**Countertop contact grill: product brief**

**Who and why**
- Small households that grill meat, fish and sandwiches on both sides at once, between two hot plates under a hinged lid.
- They have little cupboard space and want fat drained off, with nothing to set.

**Cooking**
- Cooking surface at least 450 cm².
- Food 5 to 20 mm thick is pressed evenly, front to back.
- One fixed heat; lights show power and readiness.
- Rated 1,400 to 1,800 W at 230 V, CEE 7/7 plug.
- Surfaces wipe clean.

**Fat**
- Cooks level, or sloped forward by at least 5° for draining.
- Catches at least 200 ml, removable for washing.

**Storage and handling**
- Closed, without the fat catcher: at most 340 mm deep, 320 mm wide, 95 mm high.
- Also stores standing on its rear edge.
- At most 2.8 kg with cord.
- Lid stays open by itself, level or sloped.

**Loads**
- 80 N from a hand leaning on the closed lid, when sloped.
- 20 N backward on the handle of the open lid, with the base held down: no damage.

**Environment and standards**
- Wet counters, hot fat, daily use.
- IEC 60335-1 and IEC 60335-2-9.

**Volume and cost**
- 300,000 a year.
- Works cost at most €16, packed.

**Who makes it**
- We are an appliance maker with moulding, presswork, painting and assembly lines. Regular suppliers offer sand, gravity and pressure casting, turning, cold heading, deep drawing, extrusion, enamelling, plating, non-stick coating, springs, glass, rubber, wiring and catalogue electrical parts.

# The design

**What thick food does to a hinge**

The hard requirement is even pressing from 5 to 20 mm. I first try a fixed hinge, with rib tops 3 mm apart when the plates are parallel. A 100 mm slice, 20 mm thick, in the middle of the plate has its rear edge about 74 mm ahead of the pins. The lid stops at about atan(17/74) = 13°, and the gap at the slice's front edge is some 23 mm too large. The rear is squashed and the front hardly touched.

So the hinge has to rise. A yoke pivoted on the base and carrying the lid at its middle would do it, but it adds a large piece and a second pair of pivots, and the wires cross two turning joints. I choose two pins in upright slots. A 7 mm pin in a 7.3 mm slot has 20 mm of travel, so parallel rib tops can stand 3 to 23 mm apart. The lid's weight presses; no spring is needed.

The slots are in two stainless keepers, 1.5 mm thick and 204 mm over their outer faces, screwed under the lower plate. Their faces also guide the lid sideways, with 0.5 mm of play at each side.

The upper heater needs wires across this hinge. A loose loop behind the grill would be crushed when it stands on its rear edge. Instead each lid arm is hollow and its pin has a 5 mm bore. A 4.8 mm sleeve with two 1.8 mm wires runs down the arm, out through the pin and along the hinge axis, under a ridge in the lower plate. Opening only twists the wires; lifting moves a slack bow.

The lid opens 96°, until two fins on its shell meet buffers on the base. Shut, the lid's body lies above its pins, so when open its mass is behind them, even on the slope. The fins touch about 14 mm below the pins, while the handle is 280 mm above. The 20 N push therefore becomes 20 × 280/14 = 400 N on the buffers and about 210 N on each pin. That load sizes the hinge.

**Draining on a slope, storing flat**

A permanent 5° slope on a body 304 mm deep and 82 mm high needs 304 sin 5° + 82 cos 5° = 108 mm, and the shelf allows 95. So the slope folds away. One foot across the rear swings 142°. Folded, it lies under the floor and the grill stands level. Out, its tip is behind its pivot, and the grill's weight drives it against ribs in the heel; load can't fold it. The foot is 44.5 mm from pivot to tip centre and gives 6.5°. A tongue in the floor clicks behind a cam at both ends of the swing.

Ribs on the plate run front to back, so fat follows the grooves over a turned-down front lip. The tray lies loose on the counter against two stops. It is 21 mm high, and on the slope the lip clears it by nearly 3 mm. It needs no catch.

**Heat in the plates, not in the shells**

Each plate has an 815 W tubular heater: 1,630 W together, or 7.1 A, within the 10 A of the thermostat, cut-out and fuses. A pressed sheet plate would need its heater channel, screw bosses and hinge arms joined on. Die-cast aluminium A380 includes them all. The skin is 2 mm. One more millimetre adds 28.4 × 24.5 × 0.1 × 2.7 = 190 g per plate, which would use up practically all that is left of 2.8 kg. A PTFE coat makes the plates wipe clean.

Casting the heaters in would put an insert into every shot and scrap a heater with each bad casting. I press them into open channels and upset two short lips over them.

The shells are glass-filled, flame-retardant PBT, 2.2 mm thick. Steel shells would need earthing, and separate legs, foot bearings and cord hooks. PBT melts at 223 °C, so the shells stay 0.8 mm off the plate edges except at small pips. Eight PPS cups carry the screws; their flanges hold the shells away from the hot bosses. A galvanised shield covers each heater except beside its terminals.

Two thermostats would control the plates separately. The cost aim decides for one, at 175 °C on the upper plate, for both heaters. The price is slower cooking on the lower plate with the lid open. A cut-out of the same kind, at 200 °C, lies about 70 mm from it toward the rear, where a 100 mm burger centred on the thermostat doesn't reach. A 240 °C fuse on each plate is in series with both heaters, so either fuse cuts everything. A red lamp shows power; a green one lights when the thermostat opens, but stays dark while the cut-out is open.

**Tools for 300,000 a year**

- **Plates:** pressure die casting, with drafted walls. Pin seats are drilled and reamed from outside through both walls of each arm; a silicone plug shuts the outer hole.
- **Shells, foot, tray, cups, cord clamp, lenses:** injection moulding. The base needs one slide, for the cord hole.
- **Keepers and fuse clips:** progressive dies. Both keepers use one blank, bent opposite ways.
- **Shields:** one stroke of a compound die. Rubber pads are cut on a steel-rule die.
- **Hinge pins:** cold-headed brass, nickel plated.
- **Bought:** heaters, thermostat, cut-out, fuses, lamps, cord with plug, grommet, sleeves, splices, tags, washers, plugs and 24 screws.

**Closing a wired lid**

Pins are pressed into the bare upper plate and the keepers hung on them. Heaters are staked into both plates; tags, fuses, clips, shields, thermostat and cut-out follow. The wires are threaded and the arms capped; then the lid shell goes on, with its lenses and lamps already in. The arms slide into the lower plate's notches from behind, which is why these are open at the rear, and the keepers are screwed on from below. The base shell, already fitted with cord, clamp, foot and pads, closes the bottom. Electrical tests and the tray come last.

**Against the brief**

- Cooking surface: met, 199 × 259 mm = 515 cm².
- Food 5 to 20 mm: met for food that lies on both sides of the lid's centre of mass, with 3 to 23 mm between parallel rib tops. A single small piece at the front or rear still tilts the lid; whether that will do is an open question to the buyer.
- Power: met, 1,630 W at 230 V, with a CEE 7/7 plug. One fixed heat: met, by one 175 °C thermostat. Lights: met.
- Wiping clean, wet counters, hot fat and daily use: to be tested.
- Level and at least 5°: met, 0° and 6.5°.
- Fat: met, about 280 ml brim-full.
- Closed size: met, 304 × 287 × 82 mm, grommet included.
- Standing on its rear edge: missed. It stands at rest, but I estimate that it topples at about 10° of tilt. A knock could bring it down on someone, so it needs a broader footing there; the width has to be worked out together with the support for the open lid, which must fold away at the same edge.
- Mass: met by calculation, 2.36 kg plus under 0.1 kg of cord and wires.
- Lid stays open: missed, level and on the slope. It does stay open at rest, but with the foot folded, an estimated 4 N backward on the handle lifts the front, and with the foot out about 5 N. That can tip a hot grill over: the base needs a support that reaches farther back while the lid is open and folds away for storing. Its reach has to be worked out, and it may cost another piece.
- 80 N on the closed lid: missed at the front edge, about 95 mm ahead of the pads. There it gives 80 × 0.095 = 7.6 N·m, against about 1.6 N·m from the grill's weight, and tips the grill forward. The front legs must reach farther forward; how far has to be worked out together with the tray, which is in their way. The same happens anywhere more than about 1.6/80 = 0.02 m, or 20 mm, ahead of the pads; behind that, the load is to be tested. The foot is stressed to only about 9 MPa; the doubts are the warm pips and the catches under the foot's stubs, which this load pulls on.
- 20 N on the open lid: to be tested. I estimate that the keepers begin to yield at 42 N.
- IEC standards: to be tested.
- €16: not costed; parts, assembly and packing must be priced before release. One thermostat, a lid without springs and a loose tray serve it; the cut-out adds to the cost.

The weakest point is heat. A single burger right over the thermostat keeps it closed. Without a cut-out, my estimates then run from 213 to 257 °C at the shells' pips and from 257 to 308 °C over the heater, against 223 °C for PBT and 260 °C for PTFE. A thermostat at the rear would spare the pips but take heat from a full load. So the cut-out lies toward the rear instead; it resets itself and is in series with both heaters. In those estimates the plate is 44 to 51 °C hotter over the heater than at the pips. If the cut-out is at least as hot as the pips when it opens at 200 °C, they stay at 200 °C or less, and the coat at 251 °C or less. That leaves out the cut-out's tolerance and overshoot, and could still blow the 240 °C fuses; nor does the cut-out feel the lower plate. So it needs a lower setting, or the fuses a cooler place, and the lower plate may need a cut-out of its own. The first samples must settle this, along with the fuses' temperature in normal use and the polycarbonate lenses.

To the buyer: the model that follows doesn't yet have the rear support, the broader footing or the longer reach of the front legs. All three hold up its release, and must be in and tried, together with the cut-out, before tools are ordered.

design.py (build123d, millimetres) builds the pieces and their assembly, and ends with product, the parts list, where each made piece names the folder of its shop programs. Its other words: bodies: what moves as one, the first standing still; joins: how the copies of a body hold; joints: a tree, each at 0 in the pose drawn; holds_by: the pair that keeps a setting, or hand, or load; lifts_off: kept on by its weight, or free to be pulled out; lifted: off the floor for this move; flexible: thin and springy; stops: copies that meet at the end of a range; followers: pushed along until they touch; cables: drawn only; order: each copy with the way it comes from, and how far; show: about six seconds of the product at work; comes_out: pulls right out; beside: lies by the product; in_place: wound, tied or threaded where it sits; limbs: a latch, tab or flap that bends as part of its piece; carries: the load of its use; yearly: how many are made in a year; spec: the ratings, loads, sizes and flows of such a product; turn: leaves its place by turning. Part 1 of 2:

FILE: design.py
"""Contact grill, 230 V 1630 W, with a floating hinge and a folding rear foot."""
from functools import cache
from math import cos, radians, sin, tan

from build123d import *


# Base and lid each have x from the rear edge to the front, and z = 0 at the rim of their shell.
HALF = 142  # half the width of the plates
WALL = 2.2  # shells
SKIN = 2  # plates
GAP = 0.8  # air between a shell's rim and its plate
SLOPE = 6.5  # of the base, with the foot out
BASE_H = 40
M3_HOLE = 3.4
PILOT, CAST_PILOT = 2.9, 3.1  # mouths of cored holes for 3.5 tapping screws, in plastic and in aluminium

# Floating hinge: the wires run down inside the closed arms and out through the hollow pins, so that the lid only twists them
PIVOT_X, PIVOT_LOW = 10, -11.5  # in the base, lid shut
ARM_PIVOT = (9, -29.5)  # in the lid
FLOAT, OPEN = 20, 96  # whole lift and opening
LIFT, AJAR = 12, 8
DIP, LEAN = 3.15, 0.5
ARM_Y, ARM_W = 112, 18
ARM_IN, ARM_OUT = ARM_Y - ARM_W / 2, ARM_Y + ARM_W / 2
ARM = [(1, -2), (1.4, -6.5, 1.2), (3, -7.5), (3.5, -35, 5.4), (14.5, -35, 5.4), (14.8, -23), (18, -19.5), (18.5, -2)]  # no waist above the eye
ARM_CORE = [(4.8, 1), (5.6, -33, 3.1), (12.4, -33, 3.1), (12.7, -21.5), (15.8, -18), (16.3, 1)]
ARM_WALL, EYE_Y, EYE_TOP = 2.5, 108.4, -23  # the inner wall is thicker round the pin
PIN_D, PIN_BORE, PIN_L, COLLAR_D, COLLAR_T, SHANK_D, SHANK_L = 7, 5, 5.4, 9, 1, 6.4, 5
PIN_SEAT, SIDE_PLAY = ARM_IN + 0.4, 0.5  # the collar lies on the drafted arm, and runs against the keeper
# Each pin's seat is drilled and reamed from outside, through both walls of its arm, and a cap shuts the outer hole
ARM_CAP, ARM_CAP_Y = (8, 0.6, SHANK_D + 0.3, 2.8), ARM_OUT - 0.5  # head and stem; it lies on the drafted arm
PIN_SECTION = [(PIN_BORE / 2, 0.4 - PIN_L), (PIN_BORE / 2 + 0.4, -PIN_L), (PIN_D / 2, -PIN_L), (PIN_D / 2, -COLLAR_T), (COLLAR_D / 2, -COLLAR_T), (COLLAR_D / 2, 0),
               (SHANK_D / 2 + 0.02, 0), (SHANK_D / 2 + 0.02, SHANK_L - 0.4), (SHANK_D / 2 - 0.2, SHANK_L), (PIN_BORE / 2 + 0.2, SHANK_L), (PIN_BORE / 2, SHANK_L - 0.4)]
SLEEVE_D, SLEEVE_BORE, SLEEVE_R, SLEEVE_Y, SLEEVE_TOP = 4.8, 4, 6.5, (55, 115), 2
GUSSET, GUSSET_T = [(3, -2), (3.3, 4.5, 1), (22, 4.5, 10), (62, -2)], 2.2  # lead an arm's load into the plate

# Plates
LOWER_FACE, UPPER_FACE = 4.5, -3.5
LOWER_BACK, UPPER_BACK = LOWER_FACE - SKIN, UPPER_FACE + SKIN
LOWER_RIM, UPPER_RIM = 10, -8
RIM_X, RIM_Y, RIM_TOP = 30, 134, 3.1
RIB_H, RIB_W, RIB_PITCH, RIBS, RIB_X = 3.5, 5.2, 14.5, 17, (42, 226)
LOWER_TOP = [(0.5, LOWER_FACE), (241.5, LOWER_FACE, 10), (244.5, -10.5)]
LOWER_EDGE = [(0.3, GAP), (237.6, GAP, 6.5), (238, -9.5)]
LOWER_UNDER = [(-5, LOWER_BACK), (239.8, LOWER_BACK, 8), (243.3, -15)]
LOWER_RIM_SIDE = [(0, LOWER_RIM), (234.5, LOWER_RIM, 9), (238.6, 1.6), (233, 4), (0, 4)]
RIDGE, CURB_TOP = [(PIVOT_X - 5.4, -0.5), (PIVOT_X + 5.4, -0.5), (PIVOT_X + 4.8, 8.5, 4.6), (PIVOT_X - 4.8, 8.5, 4.6)], 6
CURB_X, NOTCH_X, NOTCH_Y = (2.5, 26), 22, (96, ARM_OUT + 1.6)
DRIP_T = 1.6  # an edge under each notch, from which water drips clear
RECESS_X = (19, 233)  # the upper plate keeps its full edge thickness at the arms
UPPER_TOP = [(0, -GAP), (242.5, -GAP, 9), (248, -20)]
UPPER_CORE = [(-5, -2.5), (241.5, -2.5, 8), (246.7, -20)]  # the middle of its wall
UPPER_UNDER = [(0, UPPER_FACE), (240.4, UPPER_FACE, 6.5), (245.5, -20)]

# On the backs of the plates, with heights from the back
HEATER_X, HEATER_L, HEATER_W, HEATER_R = 130, 120, 180, 25
TUBE_D, TUBE_Z, HEATER_GAP = 6.6, 4.3, 24
LIP_T, LIP_H, LIP_SET = 1.6, 2.35, 2  # the channel's lips: their height as cast, and as staked
SHIELD_Z, SHIELD_T, SHIELD_L, SHIELD_W, BAY_W, BAY_X = 10, 0.4, 140, 202, (60, 112), 186
SHIELD_SCREWS = [(HEATER_X, y) for y in (-58, 58)]
SHIELD_RESTS = [(HEATER_X + dx, y) for dx in (-38, 38) for y in (-66, 66)]
BOSS_H = 7
EARTH, EARTH_H = (48, 0), 8.5
# The 16 mm snap-disc thermostat and cut-out are on the upper plate, and each plate has a thermal fuse.
# All lie on pads cast to the heater's channel, so that they feel the hottest metal before the shells do.
STAT_X, STAT_D, STAT_PAD, STAT_EARS, STAT_HOLES = 169, 16, 3.5, 4.2, 23.8
CUT_AT = (100, RIB_PITCH)  # the cut-out: over a rib, and beyond a 100 mm burger centred on the thermostat
FUSE_X, FUSE_Y, FUSE_D, FUSE_L, CLIP_X = 178, -30, 5, 32, 166
CHANNEL_X = HEATER_X + HEATER_L / 2 - TUBE_D / 2 - 1  # in the inner wall of its front leg
CLIP_T, CLIP_W, CLIP_R, CLIP_TAIL, CLIP_DROP = 0.4, 9, 2.5, 4.5, 5
CLIP_REACH = FUSE_X - CLIP_X + FUSE_D / 2 + 1
FUSE_Z = BOSS_H - FUSE_D / 2 + 0.35  # the clip is sprung by 0.35

SHIELD = [(HEATER_X + sx * SHIELD_L / 2, sy * SHIELD_W / 2, 30) for sx, sy in ((-1, -1), (1, -1), (1, 1), (-1, 1))]
SHIELD += [(x, s * w / 2, 6) for x, w, s in ((SHIELD[0][0], BAY_W[0], 1), (BAY_X, BAY_W[1], 1), (BAY_X, BAY_W[1], -1), (SHIELD[0][0], BAY_W[0], -1))]
TAB = (HEATER_X - HEATER_L / 2 + 9, HEATER_GAP - 13, TUBE_Z + 2)  # tip of a heater's weld tab

# Hinge keepers, a handed pair of slotted blades in which the pins float
KEEPER_T, KEEPER_R = 1.5, 1.5
KEEPER_Y = PIN_SEAT - COLLAR_T - SIDE_PLAY  # its face toward the arm
KEEPER_HOLES, KEEPER_REACH, KEEPER_FLANGE = (31, 38, 45), 8, 12.5  # a screw between two cast pips
KEEPER_RELIEF, KEEPER_END, KEEPER_PIP, KEEPER_SEAT = 27, 49, 3.25, 5.5
SLOT_W = PIN_D + 0.3
KEEPER_TOP = LOWER_BACK - KEEPER_SEAT  # of its flange
KEEPER_BEND = KEEPER_TOP - KEEPER_T - KEEPER_R  # where the blade ends and the bend begins
KEEPER_BLADE = [(KEEPER_END, KEEPER_BEND), (KEEPER_RELIEF, KEEPER_BEND), (KEEPER_RELIEF, KEEPER_BEND - 1.2, 0.8), (19.5, KEEPER_BEND - 1.2, 4),
                (19.5, 10.5, 1.5), (15, 14, 4), (2.2, 14, 5.5), (2.2, -20, 5), (KEEPER_END, -14.5, 1.5)]
SLOT = (PIVOT_LOW + (SLOT_W - PIN_D) / 2, PIVOT_LOW + FLOAT - (SLOT_W - PIN_D) / 2)  # centres of its ends

# Tapped holes in the backs (x, y, top of the boss, thread, its depth)
PITCH, RUN_OUT = {3: 0.5, 4: 0.7}, 1.1
STAT_SCREWS = [(x + s * STAT_HOLES / 2, y) for x, y in ((STAT_X, 0), CUT_AT) for s in (-1, 1)]
KEEPER_SCREWS = [(KEEPER_HOLES[1], s * (KEEPER_Y - KEEPER_REACH)) for s in (1, -1)]
SHARED_TAPS = [*[(x, y, SHIELD_Z, 3, 6.5) for x, y in SHIELD_SCREWS], (*EARTH, EARTH_H, 4, 8), (CLIP_X, FUSE_Y, BOSS_H, 3, 6.4)]
UPPER_TAPS = SHARED_TAPS + [(x, y, STAT_EARS, 3, 5.5) for x, y in STAT_SCREWS]
LOWER_TAPS = SHARED_TAPS + [(x, y, KEEPER_SEAT, 3, 5.2) for x, y in KEEPER_SCREWS]

# Insulators: thin cups screwed to blind bosses of the plates, whose flanges hold the shells clear of boss and screw
CUP_D, CUP_BORE, CUP_H, CUP_FLOOR, CUP_FLANGE_D, CUP_FLANGE_T = 10, 7.4, 10.5, 1.8, 13.5, 1.5
CUP_SEAT = CUP_H - CUP_FLANGE_T
SEAT_D, CAP_D, CAP_T, PILOT_DEPTH = 18, 14, 1.2, 8.5

# Base shell
BASE_Y, BASE_DRAFT, BASE_R = 141, 0.75, 7
HEEL = [(0, -2.5), (-21, -3.3), (-25, -4.2), (-28.5, -6.2), (-32, -9.9), (-35, -14)]  # z, x of the flared rear
BASE_SIDE = [(-20, 0), (-20, -BASE_H), (27, -BASE_H, 45), (66, -18.5, 80), (162.5, -18.5, 12), (173.5, -39, 3),
             (198, -39, 2), (204, -14, 15), (236.7, -10.5), (237, 0, 6)]
# raised side cheeks: their face, and their root inside the wall, which gives the bevelled band along the lower edge
CHEEK = [(22, 2), (5, -6.5, 30), (1.5, -28, 30), (-2, -35), (26, -35, 40), (65, -13.5, 85), (164.5, -13.5, 15),
         (175.5, -37.5, 2), (193.5, -37.5, 1), (200, -9.5, 20), (240, -5.5), (240, 2)]
CHEEK_ROOT = [(19, 2), (3.3, -5.5, 31), (0, -27.5, 29), (-6, -46), (28.2, -46, 50), (67.2, -24.5, 74), (159, -24.5, 8),
              (169.5, -43, 4), (203, -43, 4), (208, -19.5, 10), (240, -16.5), (240, 2)]
CHEEK_T, CHEEK_STEP = 0.8, 0.4
FLOOR_REAR, FLOOR_MID, FLOOR_FRONT = -21, -17, -10  # undersides
FLOOR = [(-30, FLOOR_REAR), (52, FLOOR_REAR, 10), (62, FLOOR_MID, 10), (196, FLOOR_MID, 10), (214, FLOOR_FRONT, 10), (260, FLOOR_FRONT)]
ROOM_FRONT = 234
LEG_X, LEG_Y = (156, 212), 125  # root and inner face
LEG_ROOM = [(153, -5), (153, -16.3), (163.9, -16.3, 14), (175, -35.8, 1), (196.2, -35.8, 1), (202.2, -12, 17), (218, -10.3), (218, -5)]
PAD, PAD_R, PAD_AT = (19, 10, 2), 2, (186, 133.8)
BASE_SCREWS = [(x, s * y) for x, y in ((22, 80), (182, 112)) for s in (-1, 1)]
BASE_BOSS_Z = FLOOR_MID + CUP_SEAT
BASE_PIPS, LID_PIPS = (52, 124, 196), ((51, 2.4), (124, 2.4), (180, 6), (203, 2.4))
SHAFT_X, SHAFT_Y, SHAFT_T = 24, (NOTCH_Y[0] - 2, NOTCH_Y[1] + 2), 1.8  # walls round each arm, open below and behind
BUFFER, BUFFER_T = [(-2, -2), (-11.95, -2, 1), (-12.25, -28), (-13.8, -30, 1), (-13.9, -35.2), (-2, -35.2)], 3.6  # the open lid's fins butt on these
HOLDER_X, HOLDER_Y, HOLDER_TOP, WIRE_D = 30, 28, -9, 1.8  # slotted ribs that grip the hinge wires
HOOK_X, HOOK_Y, HOOK_Z, HOOK_T = (130, 140.5), (82, 100), -25.7, 1.6
TRAY_STOP, TRAY_STOP_Y = [(206, -11.5), (208, -22, 1), (221, -22, 1), (221.5, -9)], 100
VENT_X, VENT_Y, VENT_W = range(80, 181, 10), (54, 78), 3
CORD_X, CORD_Z, CORD_D, CORD_SQUEEZE = 39, -11, 6.6, 1.4  # it leaves by the far side, clear of the open lid
CORD_HOLE, CORD_WALL = 9.5, (139.1, 142.3)  # for a grommet with a 3.2 groove
CLAMP_Y, CLAMP_T, CLAMP_W, CLAMP_PITCH = 130, 3.5, 8, 16
CLAMP_Z = CORD_Z + (CORD_D - CORD_SQUEEZE) / 2
CLAMP_SCREWS = [(CORD_X + s * CLAMP_PITCH / 2, CLAMP_Y) for s in (-1, 1)]
HOOD, HOOD_T = (-11.5, 16, -26, 0), 1.6  # the clamp's roof over the cord's cores
SPLICE_X, SPLICE_Y = 46, (107.5, 114.5, 121.5)  # mouths of the earth, live and neutral splices on the floor
SPLICE_D, SPLICE_TIP_D, SPLICE_L, NEST_X, NEST_T = 6.2, 4.6, 18, 34, 1.6  # ribs of the base and the clamp pinch their tips
SPLICE_Z = FLOOR_REAR + WALL + SPLICE_D / 2

# Rear foot, with x from its pivot to its tip
FOOT_AT, FOOT_OUT, FOOT_SWING = (7, -32), 44, 142
FOOT_Y, FOOT_BACK, FOOT_TIP_R, STUB_D, STUB_END = 128, 7, 2.2, 6, 135.5
SADDLE_Y, FOOT_STOP_Y = (128.5, 131), (54, 90, 122)
TOE_X = PAD_AT[0] + PAD[0] / 2  # the edge of the pads on which the tilted grill stands
TOE_DROP = (TOE_X - FOOT_AT[0]) * sin(radians(SLOPE)) + (FOOT_AT[1] + BASE_H) * cos(radians(SLOPE))
FOOT_L = (TOE_DROP - FOOT_TIP_R) / sin(radians(FOOT_OUT - SLOPE))
FOOT_SIDE = [(-6.8, 0), (-6.5, FOOT_BACK, 5), (19, FOOT_BACK, 20), (FOOT_L, FOOT_TIP_R), (FOOT_L, -FOOT_TIP_R), (4, -9.6, 5), (-6.5, -5, 3)]
FOOT_BAYS, FOLD_STOP_X = 7, (40, 42)
FOOT_BAY = (2 * FOOT_Y - 2 * WALL + 1.4) / FOOT_BAYS  # from rib to rib
# A tab in line with a rib takes the gate; it ends level with the cam, and swings through a shallow relief inside the heel
GATE_Y, GATE_W, GATE_T, GATE_ROOM = FOOT_BAY / 2, 4, 2, 0.95
# A tongue in the floor drops its nib behind one end of a cam when the foot is out, and behind the other when it is folded
CAM_R, CAM_T, CAM_CLEAR, CAM_FLANK = 10, 3.4, 14.5, 11  # the last two in degrees
DETENT_L, DETENT_W, DETENT_SLIT, DETENT_NIB, NIB_HALF = 25, 12, 1.5, 1.3, 4.8
# A catch hooks square under the end of each stub
CATCH_W, CATCH_T, CATCH_BARB = 10, 1.4, 0.9
CATCH_Y, CATCH_LEDGE = STUB_END + 0.3, FOOT_AT[1] - STUB_D / 2 - 0.1

# Lid shell
LID_REAR, LID_FRONT, LID_Y, LID_BOW, LID_R = -1.5, 289, 142.5, 11, (20, 30)
BAND_H, BAND_LAND, BAND_DRAFT, BEVEL = 9.5, 1.4, 7, 50
DOME_X, DOME_Z, DOME_R = 143, 23.5, 2000
LUG = [(236, 0), (243.4, 0, 6), (249, -20.5, 1), (261, -20.5, 1), (262, 0, 13), (280, 0), (280, 1), (236, 1)]
FIN, FIN_Y, FIN_T = [(-7.5, 0), (-12.5, 3.3, 2), (-14.8, 16.5, 2.2), (8, 14.5), (8, 0)], 52, 3
FIN_TOE = [(-7.5, 0), (-3.8, -5.8, 0.5), (-1.1, -6.1, 0.5), (-0.9, 0)]  # stops the open lid, at any lift
TOP_RIB_X, TOP_RIB_PITCH, TOP_RIBS, TOP_RIB_H = (115, 265), 28, 7, 0.5
BULKHEAD_X = (234, 235.7)
LID_SCREWS = [(x, y, z) for x, z in ((26, 6.8), (222, 8.7)) for y in (-70, 70)]  # tops of the plate's bosses
LAMP_X, LAMP_Y, LENS_Z, LENS_D, LENS_SEAT, LAMP_D = 44, 14, 20.2, 7.4, 8, 5
LENS_HEAD, LENS_END = 10, -LENS_SEAT - 2.5

TRAY, TRAY_WALL, TRAY_RIM, TRAY_OUT = (62, 292, 21), 1.8, 2, 152
TRAY_TAB = [(1, -18), (-14, -12, 2), (-14, -6, 2), (-7, -1.4, 4), (1, -1.4)]  # from its rear rim, along the inner side of each stop


def outline(corners):
    """A face through corners (x, y), or (x, y, radius)."""
    with BuildSketch() as sketch:
        Polygon(*[c[:2] for c in corners], align=None)
        for x, y, radius in (c for c in corners if len(c) == 3):
            fillet(sketch.vertices().sort_by_distance((x, y, 0))[0], radius)
    return sketch.face()


def across(corners, y0=-200, y1=200):
    """A side profile (x, z), extruded across the grill."""
    return Solid.extrude(Plane.XZ.offset(-y0) * outline(corners), (0, y1 - y0, 0))


def along(corners, x0, x1):
    """An end profile (y, z), extruded from rear to front."""
    return Solid.extrude(Plane.YZ.offset(x0) * outline(corners), (x1 - x0, 0, 0))


def under(line, to=-100):
    """The side profile between a line and the height `to`."""
    return [*line, (line[-1][0], to), (line[0][0], to)]


def block(x0, x1, y0, y1, z0, z1, draft=0, r=0):
    """A block that has its sizes at z0 and narrows toward z1."""
    with BuildPart() as part:
        with BuildSketch(Plane(((x0 + x1) / 2, (y0 + y1) / 2, z0), (1, 0, 0), (0, 0, z1 - z0))):
            RectangleRounded(x1 - x0, y1 - y0, r) if r else Rectangle(x1 - x0, y1 - y0)
        extrude(amount=abs(z1 - z0), taper=draft)
    return part.solid()


def post(x, y, d, z0, z1, draft=0):
    """A boss or hole that has its diameter at z0 and narrows toward z1 (widens, if the draft is negative)."""
    plane, h = Plane((x, y, z0), (1, 0, 0), (0, 0, z1 - z0)), abs(z1 - z0)
    return Solid.make_cone(d / 2, d / 2 - h * tan(radians(draft)), h, plane) if draft else Solid.make_cylinder(d / 2, h, plane)


def rod(d, start, along, length):
    return Solid.make_cylinder(d / 2, length, Plane(start, z_dir=along))


def both(*solids):
    """The solids and their mirror images on the other side of the grill."""
    return [*solids, *[s.mirror(Plane.XZ) for s in solids]]


def blended(solid, land, radius=1):
    """A solid that stands on z = 0, filleted into a thin land of the face below it."""
    with BuildPart() as part:
        add([solid, land])
        fillet([e for e in part.edges() if abs((e @ 0.5).Z) < 1e-6 and solid.distance_to(e @ 0.5) < 1e-4], radius)
    return part.solid()


def lid_place(lift, angle):
    return Pos(PIVOT_X, 0, PIVOT_LOW + lift) * Rot(0, -angle, 0) * Pos(-ARM_PIVOT[0], 0, -ARM_PIVOT[1])


BASE = Rot(0, SLOPE, 0) * Pos(-TOE_X, 0, BASE_H)
LID = BASE * lid_place(LIFT, AJAR)
FLIP = Rot(180, 0, 0)
ON_LOWER, ON_UPPER = Pos(0, 0, LOWER_BACK) * FLIP, Pos(0, 0, UPPER_BACK)
FOOT, FOOT_FOLDED = (Pos(FOOT_AT[0], 0, FOOT_AT[1]) * Rot(0, -FOOT_OUT - a, 0) * Rot(0, 0, 180) for a in (0, FOOT_SWING))


# ---------------------------------------------------------------- plates

def along_heater(section):
    """A section about the heater's centre, swept round its loop."""
    rear, front, y = HEATER_X - HEATER_L / 2, HEATER_X + HEATER_L / 2, HEATER_W / 2
    with BuildPart() as loop:
        with BuildLine(Plane.XY.offset(TUBE_Z)) as path:
            FilletPolyline((rear, HEATER_GAP), (rear, y), (front, y), (front, -y), (rear, -y), (rear, -HEATER_GAP), radius=HEATER_R)
        with BuildSketch(Plane.XZ.shift_origin((rear, 0, TUBE_Z)).offset(-HEATER_GAP)):
            add(section)
        sweep(path=path.line)
    return loop.solid()


@cache
def heater_tube():
    return along_heater(Face(Wire.make_circle(TUBE_D / 2)))


def lip_section(staked):
    """A lip stands upright on each wall of the channel as cast; a punch that backs its outside upsets it onto the heater"""
    r, draft = TUBE_D / 2, (LIP_SET if staked else LIP_H) * tan(radians(2))
    if not staked:
        return outline([(r, 0), (r + LIP_T, 0), (r + LIP_T - draft, LIP_H), (r + draft, LIP_H)])
    return outline([(0, 0), (r + LIP_T, 0), (r + LIP_T - draft, LIP_SET), (0, LIP_SET)]).cut(Face(Wire.make_circle(r))).face()


@cache
def heater_channel(staked):
    """On the back of each plate"""
    rear, front, y, side = HEATER_X - HEATER_L / 2, HEATER_X + HEATER_L / 2, HEATER_W / 2, TUBE_D / 2 + 2.3
    with BuildPart() as channel:
        add(block(rear - side, front + side, -y - side, y + side, -0.5, TUBE_Z, 5, HEATER_R + side))
        add(block(rear + side - 0.4, front - side + 0.4, -y + side - 0.4, y - side + 0.4, TUBE_Z, -1, 5, HEATER_R - side + 0.4), mode=Mode.SUBTRACT)
        add(block(rear - 10, rear + 10, -HEATER_GAP - 4, HEATER_GAP + 4, TUBE_Z + 1, -1, 5), mode=Mode.SUBTRACT)
        add(blended(channel.solid(), block(rear - 8, front + 8, -y - 8, y + 8, 0, -0.5), 0.8), mode=Mode.REPLACE)
        add(heater_tube(), mode=Mode.SUBTRACT)
        ends = block(rear - 10, rear + 10, -HEATER_GAP - 5.5, HEATER_GAP + 5.5, TUBE_Z + 5, 0, 5)
        add([along_heater(section) - ends for section in (lip_section(staked), lip_section(staked).mirror(Plane.YZ))])
    return channel.solid()

def rim(height, rear):
    """Round three sides of a cooking face, standing on z = 0."""
    inner = RIM_Y - RIM_TOP
    wall = block(rear, 270, -RIM_Y, RIM_Y, -0.5, height, 8, 12) - block(rear + RIM_TOP, 280, -inner, inner, height, -1, 12, 9)
    flat = wall & block(0, RIB_X[1] + 4, -HALF, HALF, -1, 20)
    return wall + blended(flat, block(rear - 2, RIB_X[1] + 6, -RIM_Y - 2, RIM_Y + 2, 0, -0.5))


@cache
def ribs():
    """Blended into the cooking face at z = 0."""
    with BuildPart() as rib:
        with BuildSketch():
            SlotCenterToCenter(RIB_X[1] - RIB_X[0], RIB_W)
        extrude(amount=RIB_H, taper=18)
        fillet(rib.edges().group_by(Axis.Z)[-1], 1)
    x, y = (RIB_X[1] - RIB_X[0]) / 2 + 4.5, 4.5
    one = blended(rib.solid(), block(-x, x, -y, y, 0, -0.5))
    return [Pos(sum(RIB_X) / 2, (k - RIBS // 2) * RIB_PITCH) * one for k in range(RIBS)]


def bosses(taps):
    return [post(x, y, d + 3.2, top, -0.5, -2) for x, y, top, d, depth in taps]


def blind_boss(x, y, height):
    """Cored for a screw of a shell"""
    return post(x, y, 7, height, -0.5, -2) - post(x, y, CAST_PILOT, height, height - PILOT_DEPTH, 1.5)

def back_features(taps, staked):
    """What both plates have on their backs"""
    y0, y1 = FUSE_Y - 7, FUSE_Y + 7
    bed = block(FUSE_X - 3.1, FUSE_X + 3.1, y0, y1, -0.5, FUSE_Z - 1.4, 3) - rod(FUSE_D, (FUSE_X, y0 - 1, FUSE_Z), (0, 1, 0), 16)
    pad = block(FUSE_X, CHANNEL_X, y0 - 1, y1 + 1, -0.5, 1.6, 3)
    return [heater_channel(staked), *bosses(taps), bed, pad, *[post(x, y, 3, SHIELD_Z, -0.5, -2) for x, y in SHIELD_RESTS]]


def keeper_seat(x, y):
    """Two pips set the keeper square"""
    rib = block(KEEPER_HOLES[0] - 2.2, KEEPER_HOLES[2] + 2.2, y - 2.2, y + 2.2, KEEPER_SEAT, -0.5, -2, 2)
    return rib + [post(pip, y, KEEPER_PIP, KEEPER_SEAT, KEEPER_SEAT + KEEPER_T - 0.2, 2) for pip in KEEPER_HOLES[::2]]


def tapped(taps):
    return [post(x, y, d, top, top - depth) + post(x, y, d - PITCH[d], top, top - depth - RUN_OUT) for x, y, top, d, depth in taps]


def ridge_room():
    """The hollow of the ridge, into which the sleeved wires rise with the lid."""
    roof = PIVOT_LOW + FLOAT + SLEEVE_D / 2 + 0.4
    return across([(PIVOT_X - 3.4, 0), (PIVOT_X + 3.4, 0), (PIVOT_X + 2.9, roof, 2.7), (PIVOT_X - 2.9, roof, 2.7)], -ARM_Y, ARM_Y)


def plate_room():
    return across(under(LOWER_UNDER)) & block(1.4, 280, -HALF + 1.1, HALF - 1.1, -16, 5, 3, 7)


def arm_notch():
    return block(-10, NOTCH_X, *NOTCH_Y, 15, -1, 2)


@cache
def make_lower_plate(staked=True, drilled=True):
    with BuildPart() as plate:
        add(across([*LOWER_TOP, *LOWER_EDGE[::-1]]))
        add(block(0, 270, -HALF - 0.3, HALF + 0.3, -12, 20, 1.5, 8), mode=Mode.INTERSECT)
        add(plate_room(), mode=Mode.SUBTRACT)
        add(Pos(0, 0, LOWER_FACE) * rim(LOWER_RIM - LOWER_FACE, RIM_X) & across(LOWER_RIM_SIDE))
        # ridge over the hinge wires, and a curb above and a drip edge below each notch
        ridge = blended(across(RIDGE, -ARM_Y, ARM_Y), block(2, 18, -ARM_Y - 2, ARM_Y + 2, 0, -0.5))
        curb = block(*CURB_X, NOTCH_Y[0] - 3, NOTCH_Y[1] + 4, LOWER_FACE - 0.5, CURB_TOP, 30, 3)
        drip = block(1, NOTCH_X + DRIP_T - 0.4, NOTCH_Y[0] - DRIP_T + 0.4, NOTCH_Y[1] + DRIP_T - 0.4, LOWER_BACK + 0.5, GAP, 3)
        add([Pos(0, 0, LOWER_FACE) * ridge, *both(curb, drip)])
        add([ridge_room(), *both(arm_notch())], mode=Mode.SUBTRACT)
        back = [*back_features(LOWER_TAPS, staked), *[keeper_seat(*spot) for spot in KEEPER_SCREWS]]
        back += [blind_boss(x, y, LOWER_BACK - BASE_BOSS_Z) for x, y in BASE_SCREWS]
        add([*[ON_LOWER * s for s in back], *[Pos(0, 0, LOWER_FACE) * rib for rib in ribs()]])
        if drilled:
            add([ON_LOWER * hole for hole in tapped(LOWER_TAPS)], mode=Mode.SUBTRACT)
    return plate.part


def plate_recess(more=0):
    edge = SKIN - more
    return block(RECESS_X[0] - more, RECESS_X[1] + more, edge - HALF, HALF - edge, 0, UPPER_BACK - more, 5, 6 + more)


def arm_core():
    """A blind pocket from the plate's back, for the wires"""
    core = across(ARM_CORE) & block(-9, 30, ARM_IN + ARM_WALL, ARM_OUT - ARM_WALL, 1, -40, 1.5)
    return core - block(-9, 30, ARM_IN, EYE_Y, EYE_TOP, -40, -1.5)


@cache
def make_upper_plate(staked=True, drilled=True):
    with BuildPart() as arm:
        add(across(ARM))
        add(block(-9, 30, ARM_IN, ARM_OUT, -2, -40, 1), mode=Mode.INTERSECT)
    with BuildPart() as plate:
        add(across([*UPPER_TOP, *UPPER_UNDER[::-1]]))
        add(block(-0.1, 290, -HALF, HALF, -GAP, -21, 1.5, 18), mode=Mode.INTERSECT)
        add(plate_recess(), mode=Mode.SUBTRACT)
        face = Pos(0, 0, UPPER_FACE) * FLIP
        add([face * rim(UPPER_FACE - UPPER_RIM, RIM_X - 1) & across(under(UPPER_CORE)), *both(arm.solid())])
        # on the back
        back = [*back_features(UPPER_TAPS, staked), *[blind_boss(x, y, z - UPPER_BACK) for x, y, z in LID_SCREWS]]
        back += [post(STAT_X, 0, STAT_D, STAT_PAD, -0.5, -3), block(STAT_X, CHANNEL_X, -7, 7, -0.5, 2.2, 3)]
        # the cut-out's pad is joined to the heater's rear leg
        back += [post(*CUT_AT, STAT_D, STAT_PAD, -0.5, -3), block(2 * HEATER_X - CHANNEL_X, CUT_AT[0], CUT_AT[1] - 2.5, 36, -0.5, 2.2, 3)]
        gussets = [across(GUSSET) & block(0, 70, y, y + GUSSET_T, -2, 6, 2) for y in (ARM_IN, ARM_OUT - GUSSET_T)]
        add([*[ON_UPPER * s for s in back], *both(*gussets)])
        add([*both(arm_core()), *[post(x, y, CAST_PILOT, z, z - PILOT_DEPTH, 1.5) for x, y, z in LID_SCREWS]], mode=Mode.SUBTRACT)
        add([face * rib for rib in ribs()])
        if drilled:
            pin_holes = both(rod(SHANK_D, (ARM_PIVOT[0], ARM_IN, ARM_PIVOT[1]), (0, 1, 0), ARM_W))
            add([*pin_holes, *[ON_UPPER * hole for hole in tapped(UPPER_TAPS)]], mode=Mode.SUBTRACT)
    return plate.part


# ---------------------------------------------------------------- base shell

@cache
def base_hull(inset=0):
    """The base in plan, from its rim down through the flared heel to the lip."""
    def section(z, x, lean=0):
        half = BASE_Y - z * tan(radians(BASE_DRAFT)) - 0.85 * inset - lean
        corners = [(x + inset + lean, -half, BASE_R - inset), (250, -half), (250, half), (x + inset + lean, half, BASE_R - inset)]
        return Pos(0, 0, z - 0.6 * inset) * outline(corners)
    with BuildPart() as hull:
        loft([section(*row) for row in HEEL[:2]], ruled=True)
        loft([section(*row) for row in HEEL[1:]])
        loft([section(*HEEL[-1]), section(-BASE_H - 1, HEEL[-1][1], -0.15 if inset else 0.3)], ruled=True)
    return hull.solid()


def floor_below(rise=0):
    return across(under([(x, z + rise, *r) for x, z, *r in FLOOR]))


@cache
def base_room():
    """Inside the base, down into the hollow legs"""
    legs = across(LEG_ROOM) & block(LEG_X[0] + WALL, LEG_X[1] - WALL, LEG_Y + WALL, 160, -5, -40, 2)
    return block(HEEL[0][1] + 1.7, ROOM_FRONT, -BASE_Y + 1.75, BASE_Y - 1.75, 5, -BASE_H, 0.55, BASE_R - 1.7) - (floor_below(WALL) - both(legs))


def base_windows():
    """Openings in the floor: the shafts of the arms, those above the cord hooks and the foot's catches, and the slit round its detent"""
    shaft = block(-9, SHAFT_X, *SHAFT_Y, 1, FLOOR_REAR - 0.5, 0.7)
    (root, tip), lip, top = HOOK_Y, HOOK_Z + HOOK_T, FLOOR_MID + 3
    hook = along([(root + WALL, top), (root + WALL + 0.5, lip), (tip - 2.5, lip), (tip - 1.5, lip + 1.2), (tip + 1, lip + 1.2), (tip + 1.5, top)], 100, 170)
    hook &= block(HOOK_X[0] - 1, HOOK_X[1] + 1, 70, 110, top, HOOK_Z, 3)
    x, top = FOOT_AT[0], FLOOR_REAR + 3
    catch = along([(CATCH_Y - 3, top), (CATCH_Y - 2.6, CATCH_LEDGE), (CATCH_Y, CATCH_LEDGE), (CATCH_Y + 0.17, top)], -9, 20)
    catch &= block(x - CATCH_W / 2 - 0.9, x + CATCH_W / 2 + 0.9, 120, 150, top, -BASE_H, 2)
    tip, y = x - NIB_HALF - 0.5, DETENT_W / 2
    slit = block(tip - DETENT_SLIT, x + DETENT_L, -y - DETENT_SLIT, y + DETENT_SLIT, top, FLOOR_REAR, 2) - block(tip, 60, -y, y, FLOOR_REAR, top, 2)
    return [*both(shaft, hook, catch), slit]


def seat_hole(flange_room):
    """In a shell, for an insulator that stands on z = 0"""
    return post(0, 0, CUP_D + 0.8, CUP_SEAT, CUP_SEAT - WALL - 0.5, 1) + post(0, 0, CAP_D + 0.2, CUP_SEAT, CUP_SEAT + flange_room, -1.5)


def screw_wells():
    return [Pos(x, y, BASE_BOSS_Z) * FLIP * seat_hole(5) for x, y in BASE_SCREWS]


def base_vents():
    """Under the heat shield, away from the terminals"""
    return both(*[block(x - VENT_W / 2, x + VENT_W / 2, *VENT_Y, FLOOR_MID - 1, FLOOR_MID + 3, 2, 1.4) for x in VENT_X])


def cord_hole():
    return rod(CORD_HOLE, (CORD_X, CORD_WALL[0] - 0.5, CORD_Z), (0, 1, 0), 10)


def shaft_walls():
    """Shut an arm off from the wiring; notched for the sleeve and the keeper's blade"""
    walls = block(-1.5, SHAFT_X + SHAFT_T, SHAFT_Y[0] - SHAFT_T, SHAFT_Y[1] + SHAFT_T, 0, FLOOR_REAR + 1, -0.7)
    walls -= block(PIVOT_X - 3.3, PIVOT_X + 3.3, 90, 100, 1, PIVOT_LOW - SLEEVE_D / 2 - 0.6, 0.7)
    return walls - block(20, 30, KEEPER_Y - KEEPER_T - 1, KEEPER_Y + 1, 1, FLOOR_REAR + WALL + 0.6, 0.7)


def splice_nest():
    """Saddles for the tips of the splices, and a sill before their mouths"""
    y0, y1, root = SPLICE_Y[0] - 3.6, SPLICE_Y[2] + 3.6, FLOOR_REAR + 1
    rib = block(NEST_X - NEST_T / 2, NEST_X + NEST_T / 2, y0, y1, SPLICE_Z, root, -1)
    sill = block(SPLICE_X + 0.2, SPLICE_X + 0.2 + NEST_T, y0, y1, SPLICE_Z - 1.6, root, -1)
    return [rib - [rod(SPLICE_TIP_D, (SPLICE_X, y, SPLICE_Z), (-1, 0, 0), SPLICE_L) for y in SPLICE_Y], sill]


def foot_mounts():
    """Saddles and catches for the foot's stubs, its stops when out and when folded, and the nib of its detent"""
    (x, z), r, root = FOOT_AT, STUB_D / 2, FLOOR_REAR + 1
    seat = across([(x - r - 0.25, z - 5), (x + r + 0.25, z - 5), (x + r + 0.15, z + r, r), (x - r - 0.15, z + r, r)])
    saddle = block(x - 6, x + 8, *SADDLE_Y, root, z - 3.5, 0.7) - seat
    barb, back, end = STUB_END - CATCH_BARB, CATCH_Y + CATCH_T, CATCH_LEDGE - 4
    catch = along([(barb - 0.15, root), (barb, CATCH_LEDGE - 0.6), (CATCH_Y + 0.3, end), (back, end), (back + 0.3, root)], -9, 20)
    catch &= block(x - CATCH_W / 2, x + CATCH_W / 2, 120, 150, root, -BASE_H, 0.7)
    heel = across([(-20, 0.2 - BASE_H), (-20, -27), (-5.5, -27), (-6, 0.2 - BASE_H)]) & base_hull(WALL / 2)
    heel -= FOOT * block(-20, 60, -HALF, HALF, -20, FOOT_BACK)
    out_stops = [heel & block(-30, 0, y - 1, y + 1, -26, -BASE_H, 0.7) for y in FOOT_STOP_Y]
    in_stop = block(*FOLD_STOP_X, FOOT_STOP_Y[0] - 3, FOOT_STOP_Y[0] + 3, FLOOR_REAR + 2, z + 5, 1) - FOOT_FOLDED * across(FOOT_SIDE)
    crest = z + CAM_R - DETENT_NIB
    nib = across([(x - NIB_HALF, FLOOR_REAR), (x - 0.5, crest), (x + 0.5, crest), (x + NIB_HALF, FLOOR_REAR)]) & block(-9, 20, -3, 3, FLOOR_REAR, z, 2)
    return [*both(saddle, catch, *out_stops, in_stop), nib]


@cache
def make_base_shell():
    side = Pos(0, BASE_Y, 0) * Rot(BASE_DRAFT, 0, 0)
    with BuildPart() as cheek:
        loft([side * (Plane.XZ.offset(-y) * outline(c)) for y, c in ((-CHEEK_T, CHEEK_ROOT), (CHEEK_T, CHEEK))], ruled=True)
        extrude(side * (Plane.XZ.offset(-CHEEK_T) * outline(CHEEK)), CHEEK_STEP, side.y_axis.direction)
    with BuildPart() as shell:
        add([base_hull(), *both(cheek.solid())])
        add(across(BASE_SIDE), mode=Mode.INTERSECT)
        legs = both(block(*LEG_X, LEG_Y, 160, -5, -BASE_H, 2))
        add([(base_hull(WALL) & floor_below()) - legs, base_room()], mode=Mode.SUBTRACT)
        # pips under the plate, cord hooks, tray stops, buffers for the lid
        pips = [block(x - 1.2, x + 1.2, BASE_Y - 1.2, BASE_Y + 0.9, -0.5, GAP, 5) for x in BASE_PIPS]
        hook = block(*HOOK_X, *HOOK_Y, FLOOR_MID + 1, HOOK_Z, 2, 2)
        stop = across(TRAY_STOP) & block(190, 240, TRAY_STOP_Y - 1, TRAY_STOP_Y + 1, -8, -25, 0.7)
        buffer = (across(BUFFER) & block(-20, 0, FIN_Y - BUFFER_T / 2, FIN_Y + BUFFER_T / 2, 0, -BASE_H, -0.6)) - base_hull(WALL / 2)
        # raised seats of the rear insulators, wire holders, and the seat of the cord clamp
        floor = FLOOR_REAR
        wells = [post(x, y, SEAT_D, FLOOR_MID + WALL, floor + 1, -1.5) for x, y in BASE_SCREWS[:2]]
        holder = block(HOLDER_X - 0.8, HOLDER_X + 0.8, HOLDER_Y - 4, HOLDER_Y + 4, HOLDER_TOP, floor + 1, -1)
        holder -= block(0, 60, HOLDER_Y - WIRE_D / 2, HOLDER_Y + WIRE_D / 2, HOLDER_TOP, HOLDER_TOP - 6, 1)
        seat = [post(x, y, 7, CLAMP_Z, floor + 1.8, -1) - post(x, y, PILOT, CLAMP_Z, floor + WALL, 0.5) for x, y in CLAMP_SCREWS]
        seat.append(block(CORD_X - 5.5, CORD_X + 5.5, CLAMP_Y - 0.8, CLAMP_Y + 0.8, floor + 1, CLAMP_Z - CORD_D + CORD_SQUEEZE, 1))
        add([*both(*pips, hook, stop, buffer, holder, shaft_walls()), *wells, *seat, *splice_nest(), *foot_mounts()])
        (x, y), dx, dy = PAD_AT, PAD[0] / 2 + 0.2, PAD[1] / 2 + 0.2
        pockets = both(block(x - dx, x + dx, y - dy, y + dy, 0.5 - BASE_H, PAD[2] - BASE_H, 2, PAD_R + 0.2))
        relief = rod(2 * (CAM_R + GATE_ROOM), (FOOT_AT[0], -GATE_Y - GATE_W, FOOT_AT[1]), (0, 1, 0), 2 * GATE_W)
        add([*screw_wells(), cord_hole(), *base_vents(), *base_windows(), *pockets, relief], mode=Mode.SUBTRACT)
    return shell.part

def foot_pockets():
    """The foot is a ribbed panel, hollow from below"""
    room = across([(-4.8, -12), (-4.3, FOOT_BACK - WALL, 3), (18.7, FOOT_BACK - WALL, 20), (FOOT_L - 2, 0.3), (FOOT_L - 1.5, -12)])
    ribs_y = [(k - FOOT_BAYS / 2) * FOOT_BAY for k in range(FOOT_BAYS)]
    return [room & block(-20, 60, y + 0.55, y + FOOT_BAY - 0.55, -12, 8, 0.7) for y in ribs_y]


def foot_cam():
    """Its ends stand beside the detent's nib when the foot is out and when it is folded"""
    def polar(r, angle):
        return r * cos(radians(angle)), r * sin(radians(angle))
    first, last, low = 90 + FOOT_OUT + CAM_CLEAR, 90 + FOOT_OUT + FOOT_SWING - CAM_CLEAR, CAM_R - DETENT_NIB - 0.2
    with BuildPart() as cam:
        with BuildSketch(Plane.XZ):
            with BuildLine():
                ThreePointArc(polar(CAM_R, first), (-CAM_R, 0), polar(CAM_R, last))
                Polyline(polar(CAM_R, last), polar(low, last + CAM_FLANK), (3, FOOT_BACK - 1), polar(low, first - CAM_FLANK), polar(CAM_R, first))
            make_face()
        extrude(amount=CAM_T, both=True)
        outside = [block(-20, 20, -CAM_T / 2, CAM_T / 2, 0, z, 1) for z in (12, -12)]
        add(block(-5.3, 20, -CAM_T / 2, CAM_T / 2, 0, FOOT_BACK - WALL, -1) + outside, mode=Mode.INTERSECT)
    return cam.solid()

@cache
def make_rear_foot():
    with BuildPart() as foot:
        add(across(FOOT_SIDE))
        with Locations((FOOT_L, 0, 0)):
            Cylinder(FOOT_TIP_R, 400, rotation=(90, 0, 0))
        plan = (-20, FOOT_L + FOOT_TIP_R + 0.3, -FOOT_Y, FOOT_Y)
        add(block(*plan, 0, 12, 7, 5) + block(*plan, 0, -12, 1, 5), mode=Mode.INTERSECT)
        Cylinder(STUB_D / 2, 2 * STUB_END, rotation=(90, 0, 0))
        add(foot_pockets(), mode=Mode.SUBTRACT)
        add(foot_cam())
        with Locations((-CAM_R, GATE_Y, 0)):
            Box(CAM_R / 2, GATE_W, GATE_T, align=(Align.MIN, Align.CENTER, Align.CENTER))
    return foot.part


# ---------------------------------------------------------------- lid shell

def lid_plan(inset, z):
    rear, front, y = LID_REAR + inset, LID_FRONT - inset, LID_Y - inset
    with BuildSketch(Plane.XY.offset(z)) as plan:
        with BuildLine():
            Polyline((front - LID_BOW, y), (rear, y), (rear, -y), (front - LID_BOW, -y))
            ThreePointArc((front - LID_BOW, -y), (front, 0), (front - LID_BOW, y))
        make_face()
        fillet(plan.vertices().group_by(Axis.X)[-1], LID_R[1] - inset)
        fillet(plan.vertices().group_by(Axis.X)[0], LID_R[0] - inset)
    return plan.sketch.face()


def dome(rise):
    with BuildPart() as cap:
        with Locations((DOME_X, 0, DOME_Z - DOME_R)):
            Sphere(DOME_R + rise, rotation=(90, 0, 0))
    return cap.solid()


@cache
def lid_hull(inset=0):
    """Band, bevel and dome; with an inset, the room inside."""
    knee = BAND_H - 0.55 * inset
    with BuildPart() as hull:
        extrude(lid_plan(inset, 0), BAND_LAND, (0, 0, 1), taper=0.6)
        extrude(hull.faces().sort_by(Axis.Z)[-1], knee - BAND_LAND, taper=BAND_DRAFT)
        extrude(hull.faces().sort_by(Axis.Z)[-1], DOME_Z - BAND_H - 0.5, taper=BEVEL)
        add(dome(-inset), mode=Mode.INTERSECT)
        if not inset:
            fillet(hull.faces().filter_by(GeomType.SPHERE)[0].edges(), 2.5)
    return hull.solid()


def lens_holes():
    return both(post(LAMP_X, LAMP_Y, LENS_D + 0.35, LENS_Z, LENS_Z - LENS_SEAT, 0.5) + post(LAMP_X, LAMP_Y, LENS_HEAD + 0.3, LENS_Z, LENS_Z + 2, -5))


def lid_wells():
    return [Pos(*spot) * seat_hole(4.5) for spot in LID_SCREWS]


@cache
def make_lid_shell():
    with BuildPart() as lugs:
        extrude(lid_plan(0, 0), 21, (0, 0, -1), taper=1)
        extrude(lid_plan(WALL - 0.4, -21), 21, (0, 0, 1), taper=1.1, mode=Mode.SUBTRACT)
        add(across(LUG), mode=Mode.INTERSECT)
    with BuildPart() as shell:
        add(lid_hull())
        add(both(*[across(side) & block(-30, 20, FIN_Y - FIN_T / 2, FIN_Y + FIN_T / 2, 0, z, 1) for side, z in ((FIN, 16), (FIN_TOE, -7))]))
        rib = block(*TOP_RIB_X, -3, 3, 14, 25, 5, 2.9)
        add([Pos(0, (k - TOP_RIBS // 2) * TOP_RIB_PITCH) * rib & dome(TOP_RIB_H) for k in range(TOP_RIBS)])
        add(lid_hull(WALL), mode=Mode.SUBTRACT)
        add(lugs.part)
        add(both(*[block(x - length / 2, x + length / 2, LID_Y - 2.1, LID_Y - 0.3, 0.5, -GAP, 5) for x, length in LID_PIPS]))
        # seats of the insulators and lenses, and the wall between the wiring and the handle
        inside = [post(x, y, SEAT_D, z + CUP_SEAT - WALL, 24, -1) for x, y, z in LID_SCREWS]
        inside += [*both(post(LAMP_X, LAMP_Y, LENS_D + 4.4, LENS_Z - LENS_SEAT, 24, -1)), block(*BULKHEAD_X, -150, 150, 24, 0, 0.55)]
        add([s & lid_hull(WALL / 2) for s in inside])
        add([*lens_holes(), *lid_wells()], mode=Mode.SUBTRACT)
    return shell.part


# ---------------------------------------------------------------- small pieces

def lens_bore():
    return post(0, 0, LAMP_D, -LENS_SEAT - 3, 0, 0.5)


@cache
def make_lens():
    """Snaps into the lid on two slit legs"""
    r, barb = LENS_D / 2, -LENS_SEAT - 0.2
    with BuildPart() as lens:
        with BuildSketch(Plane.XZ):
            with BuildLine():
                Polyline((LENS_HEAD / 2, 0.8), (LENS_HEAD / 2, 0), (r, 0), (r, LENS_END), (0, LENS_END), (0, 1.6))
                RadiusArc((0, 1.6), (LENS_HEAD / 2, 0.8), 15)
            make_face()
        revolve()
        with BuildSketch(Plane.YZ):
            Polygon((r - 0.5, barb), (r - 0.5, barb - 2.2), (r - 0.1, barb - 2.2), (r + 0.55, barb - 0.4), (r + 0.55, barb), align=None)
            mirror(about=Plane.YZ)
        extrude(amount=1, both=True)
        add([lens_bore(), block(-6, 6, -1.8, 1.8, -LENS_SEAT - 3, -0.5, 1)], mode=Mode.SUBTRACT)
    return lens.part


@cache
def make_keeper():
    with BuildPart() as keeper:
        add(across(KEEPER_BLADE, 0, KEEPER_T))
        with BuildSketch(Plane.XZ):
            with Locations((PIVOT_X, sum(SLOT) / 2)):
                SlotCenterToCenter(SLOT[1] - SLOT[0], SLOT_W, rotation=90)
        extrude(amount=-KEEPER_T, mode=Mode.SUBTRACT)
        bend = KEEPER_T + KEEPER_R
        revolve(keeper.faces().filter_by(Axis.Z).sort_by_distance((30, 0, KEEPER_BEND))[0], Axis((0, bend, KEEPER_BEND), (-1, 0, 0)), 90)
        flange = [(KEEPER_RELIEF, bend), (KEEPER_END, bend), (KEEPER_END, KEEPER_FLANGE, 2), (KEEPER_RELIEF, KEEPER_FLANGE, 2)]
        extrude(Pos(0, 0, KEEPER_TOP) * outline(flange), KEEPER_T, (0, 0, -1))
        add([post(x, KEEPER_REACH, M3_HOLE, 0, -10) for x in KEEPER_HOLES], mode=Mode.SUBTRACT)
    return keeper.part


def make_far_keeper():
    return make_keeper().mirror(Plane.XZ)


@cache
def make_hinge_pin():
    """A hollow stub; its knurled shank is pressed into an arm up to the collar at z = 0"""
    with BuildPart() as pin:
        with BuildSketch(Plane.XZ):
            add(outline(PIN_SECTION))
        revolve()
    return pin.part


def cup_bore():
    return post(0, 0, CUP_BORE, CUP_FLOOR, CUP_H, -1) + post(0, 0, 3.9, CUP_FLOOR, 0, 1)


@cache
def make_insulator():
    with BuildPart() as cup:
        add([post(0, 0, CUP_D, 0, CUP_SEAT, -1), post(0, 0, CUP_FLANGE_D, CUP_H, CUP_SEAT, 2)])
        add(cup_bore(), mode=Mode.SUBTRACT)
    return cup.part


@cache
def make_heat_shield():
    """Covers the heater, and leaves a bay for the terminals"""
    with BuildPart() as shield:
        with BuildSketch():
            add(outline(SHIELD))
            with Locations(*SHIELD_SCREWS):
                Circle(M3_HOLE / 2, mode=Mode.SUBTRACT)
        extrude(amount=SHIELD_T)
    return shield.part


@cache
def make_fuse_clip():
    """Presses the thermal fuse into its bed"""
    with BuildPart() as clip:
        knee = CLIP_REACH - CLIP_R
        extrude(outline([(-CLIP_TAIL, -CLIP_W / 2, 1), (knee, -CLIP_W / 2), (knee, CLIP_W / 2), (-CLIP_TAIL, CLIP_W / 2, 1)]), CLIP_T)
        revolve(clip.faces().sort_by(Axis.X)[-1], Axis((knee, 0, -CLIP_R), (0, 1, 0)), 90)
        extrude(clip.faces().sort_by(Axis.Z)[0], CLIP_DROP - CLIP_R)
        fillet(clip.edges().filter_by(Axis.X).group_by(Axis.Z)[0], 1)
        Cylinder(M3_HOLE / 2, 4, mode=Mode.SUBTRACT)
    return clip.part


def clamp_holes():
    return [post(s * CLAMP_PITCH / 2, 0, 4.1, CLAMP_T, 0, 1) for s in (-1, 1)]


@cache
def make_cord_clamp():
    """Squeezes the cord on a rib of the base, holds the splices down, and roofs the cores against the plate's heat"""
    with BuildPart() as clamp:
        with BuildSketch(Plane.XY.offset(CLAMP_T)):
            SlotCenterToCenter(CLAMP_PITCH, CLAMP_W)
        extrude(amount=-CLAMP_T, taper=2)
        x, y0, y1 = NEST_X - CORD_X, SPLICE_Y[0] - CLAMP_Y - 1.5, SPLICE_Y[2] - CLAMP_Y + 1.5
        rib = block(x - NEST_T / 2, x + NEST_T / 2, y0, y1, CLAMP_T - 1, SPLICE_Z + SPLICE_TIP_D / 2 - CLAMP_Z, 1)
        add([block(*HOOD, CLAMP_T, CLAMP_T - HOOD_T, 2, 3), rib])
        add(clamp_holes(), mode=Mode.SUBTRACT)
    return clamp.part


@cache
def make_pad():
    with BuildPart() as pad:
        with BuildSketch():
            RectangleRounded(*PAD[:2], PAD_R)
        extrude(amount=PAD[2])
    return pad.part


def tray_body(inset):
    x, y = TRAY[0] / 2 - TRAY_RIM - inset, TRAY[1] / 2 - TRAY_RIM - inset
    with BuildPart() as body:
        add(block(-x, x, -y, y, TRAY[2], inset, 6, 12 - inset))
        fillet(body.edges().group_by(Axis.Z)[0], 4 - inset)
    return body.solid()


@cache
def make_drip_tray():
    with BuildPart() as tray:
        add([tray_body(0), block(-TRAY[0] / 2, TRAY[0] / 2, -TRAY[1] / 2, TRAY[1] / 2, TRAY[2], TRAY[2] - TRAY_WALL, 2, 12 + TRAY_RIM)])
        add(both(Solid.extrude(Pos(-TRAY[0] / 2, TRAY_STOP_Y, TRAY[2]) * outline(TRAY_TAB), (0, 0, -TRAY_WALL))))
        add(tray_body(TRAY_WALL), mode=Mode.SUBTRACT)
    return tray.part


# ---------------------------------------------------------------- bought parts

def make_heater():
    """The leads are spot-welded to its flat tabs, two at most on each."""
    (tip, y, z), x = TAB, HEATER_X - HEATER_L / 2
    with BuildPart() as heater:
        add(heater_tube())
        add(both(rod(5.5, (x, HEATER_GAP, TUBE_Z), (0, -1, 0), 5), rod(2.5, (x, HEATER_GAP, TUBE_Z), (0, -1, 0), 15),
                 block(x - 2, tip, y - 2.4, y + 2.4, z - 0.9, z)))
    return heater.part


def make_thermostat():
    """Catalogue snap disc: 16 mm face, holes 23.8 apart, tabs 4.8 x 0.8. Its ears are drawn sprung 0.3 down, and press the face into heat paste."""
    with BuildPart() as stat:
        add([post(0, 0, STAT_D, 0, 4), post(0, 0, 15, 4, 9.8), *both(block(-2.4, 2.4, 2, 15.2, 9.8, 10.6))])
        with BuildSketch(Plane.XY.offset(STAT_EARS - STAT_PAD)):
            SlotOverall(30.3, 6.5)
            Circle(10)
            with GridLocations(STAT_HOLES, 0, 2, 1):
                Circle(M3_HOLE / 2, mode=Mode.SUBTRACT)
        extrude(amount=0.5)
    return stat.part


def make_fuse():
    with BuildPart() as fuse:
        Cylinder(FUSE_D / 2, 16, rotation=(90, 0, 0))
        Cylinder(1.5, FUSE_L, rotation=(90, 0, 0))
    return fuse.part


def make_lamp():
    with BuildPart() as lamp:
        add([post(0, 0, 4.2, -0.5, -3), post(0, 0, LAMP_D + 0.4, -3, -13)])
        fillet(lamp.edges().sort_by(Axis.Z)[-1], 2)
        add(both(post(0, 1.5, 0.8, -13, -16)))
    return lamp.part


def make_sleeve():
    """Guards two wires down an arm, through its pin and on along the hinge's axis."""
    (x, z), (end, y) = ARM_PIVOT, SLEEVE_Y
    with BuildPart() as sleeve:
        with BuildLine(Plane.YZ.offset(x)) as path:
            FilletPolyline((y, SLEEVE_TOP), (y, z), (end, z), radius=SLEEVE_R)
        with BuildSketch(Plane((x, y, SLEEVE_TOP))):
            Circle(SLEEVE_D / 2)
            Circle(SLEEVE_BORE / 2, mode=Mode.SUBTRACT)
        sweep(path=path.line)
    return sleeve.part


def make_splice():
    """Closed-end crimp, with its mouth at z = 0."""
    with BuildPart() as splice:
        add([post(0, 0, SPLICE_D, 0, SPLICE_L / 2), post(0, 0, SPLICE_TIP_D, 0, SPLICE_L)])
        fillet(splice.edges().sort_by(Axis.Z)[-1], 2)
        add(post(0, 0, SPLICE_D - 1, 0, 1), mode=Mode.SUBTRACT)
    return splice.part


def make_cap(head_d, head_t, stem_d, stem_l):
    """Its stem is squeezed into an insulator, or into the outer hole of an arm."""
    with BuildPart() as cap:
        add([post(0, 0, head_d, 0, head_t), post(0, 0, stem_d, 0, -stem_l)])
        fillet(cap.edges().sort_by(Axis.Z)[-1], 0.5)
    return cap.part


def make_ring_tag():
    with BuildPart() as tag:
        add([post(0, 0, 8, 0, 0.6), block(-9, 0, -2, 2, 0, 0.6), rod(3.4, (-7, 0, 1.7), (-1, 0, 0), 6)])
        Cylinder(2.15, 4, mode=Mode.SUBTRACT)
    return tag.part


def make_lock_washer(outside, bore, thickness):
    with BuildPart() as washer:
        add(post(0, 0, outside, 0, thickness))
        Cylinder(bore / 2, 4, mode=Mode.SUBTRACT)
    return washer.part
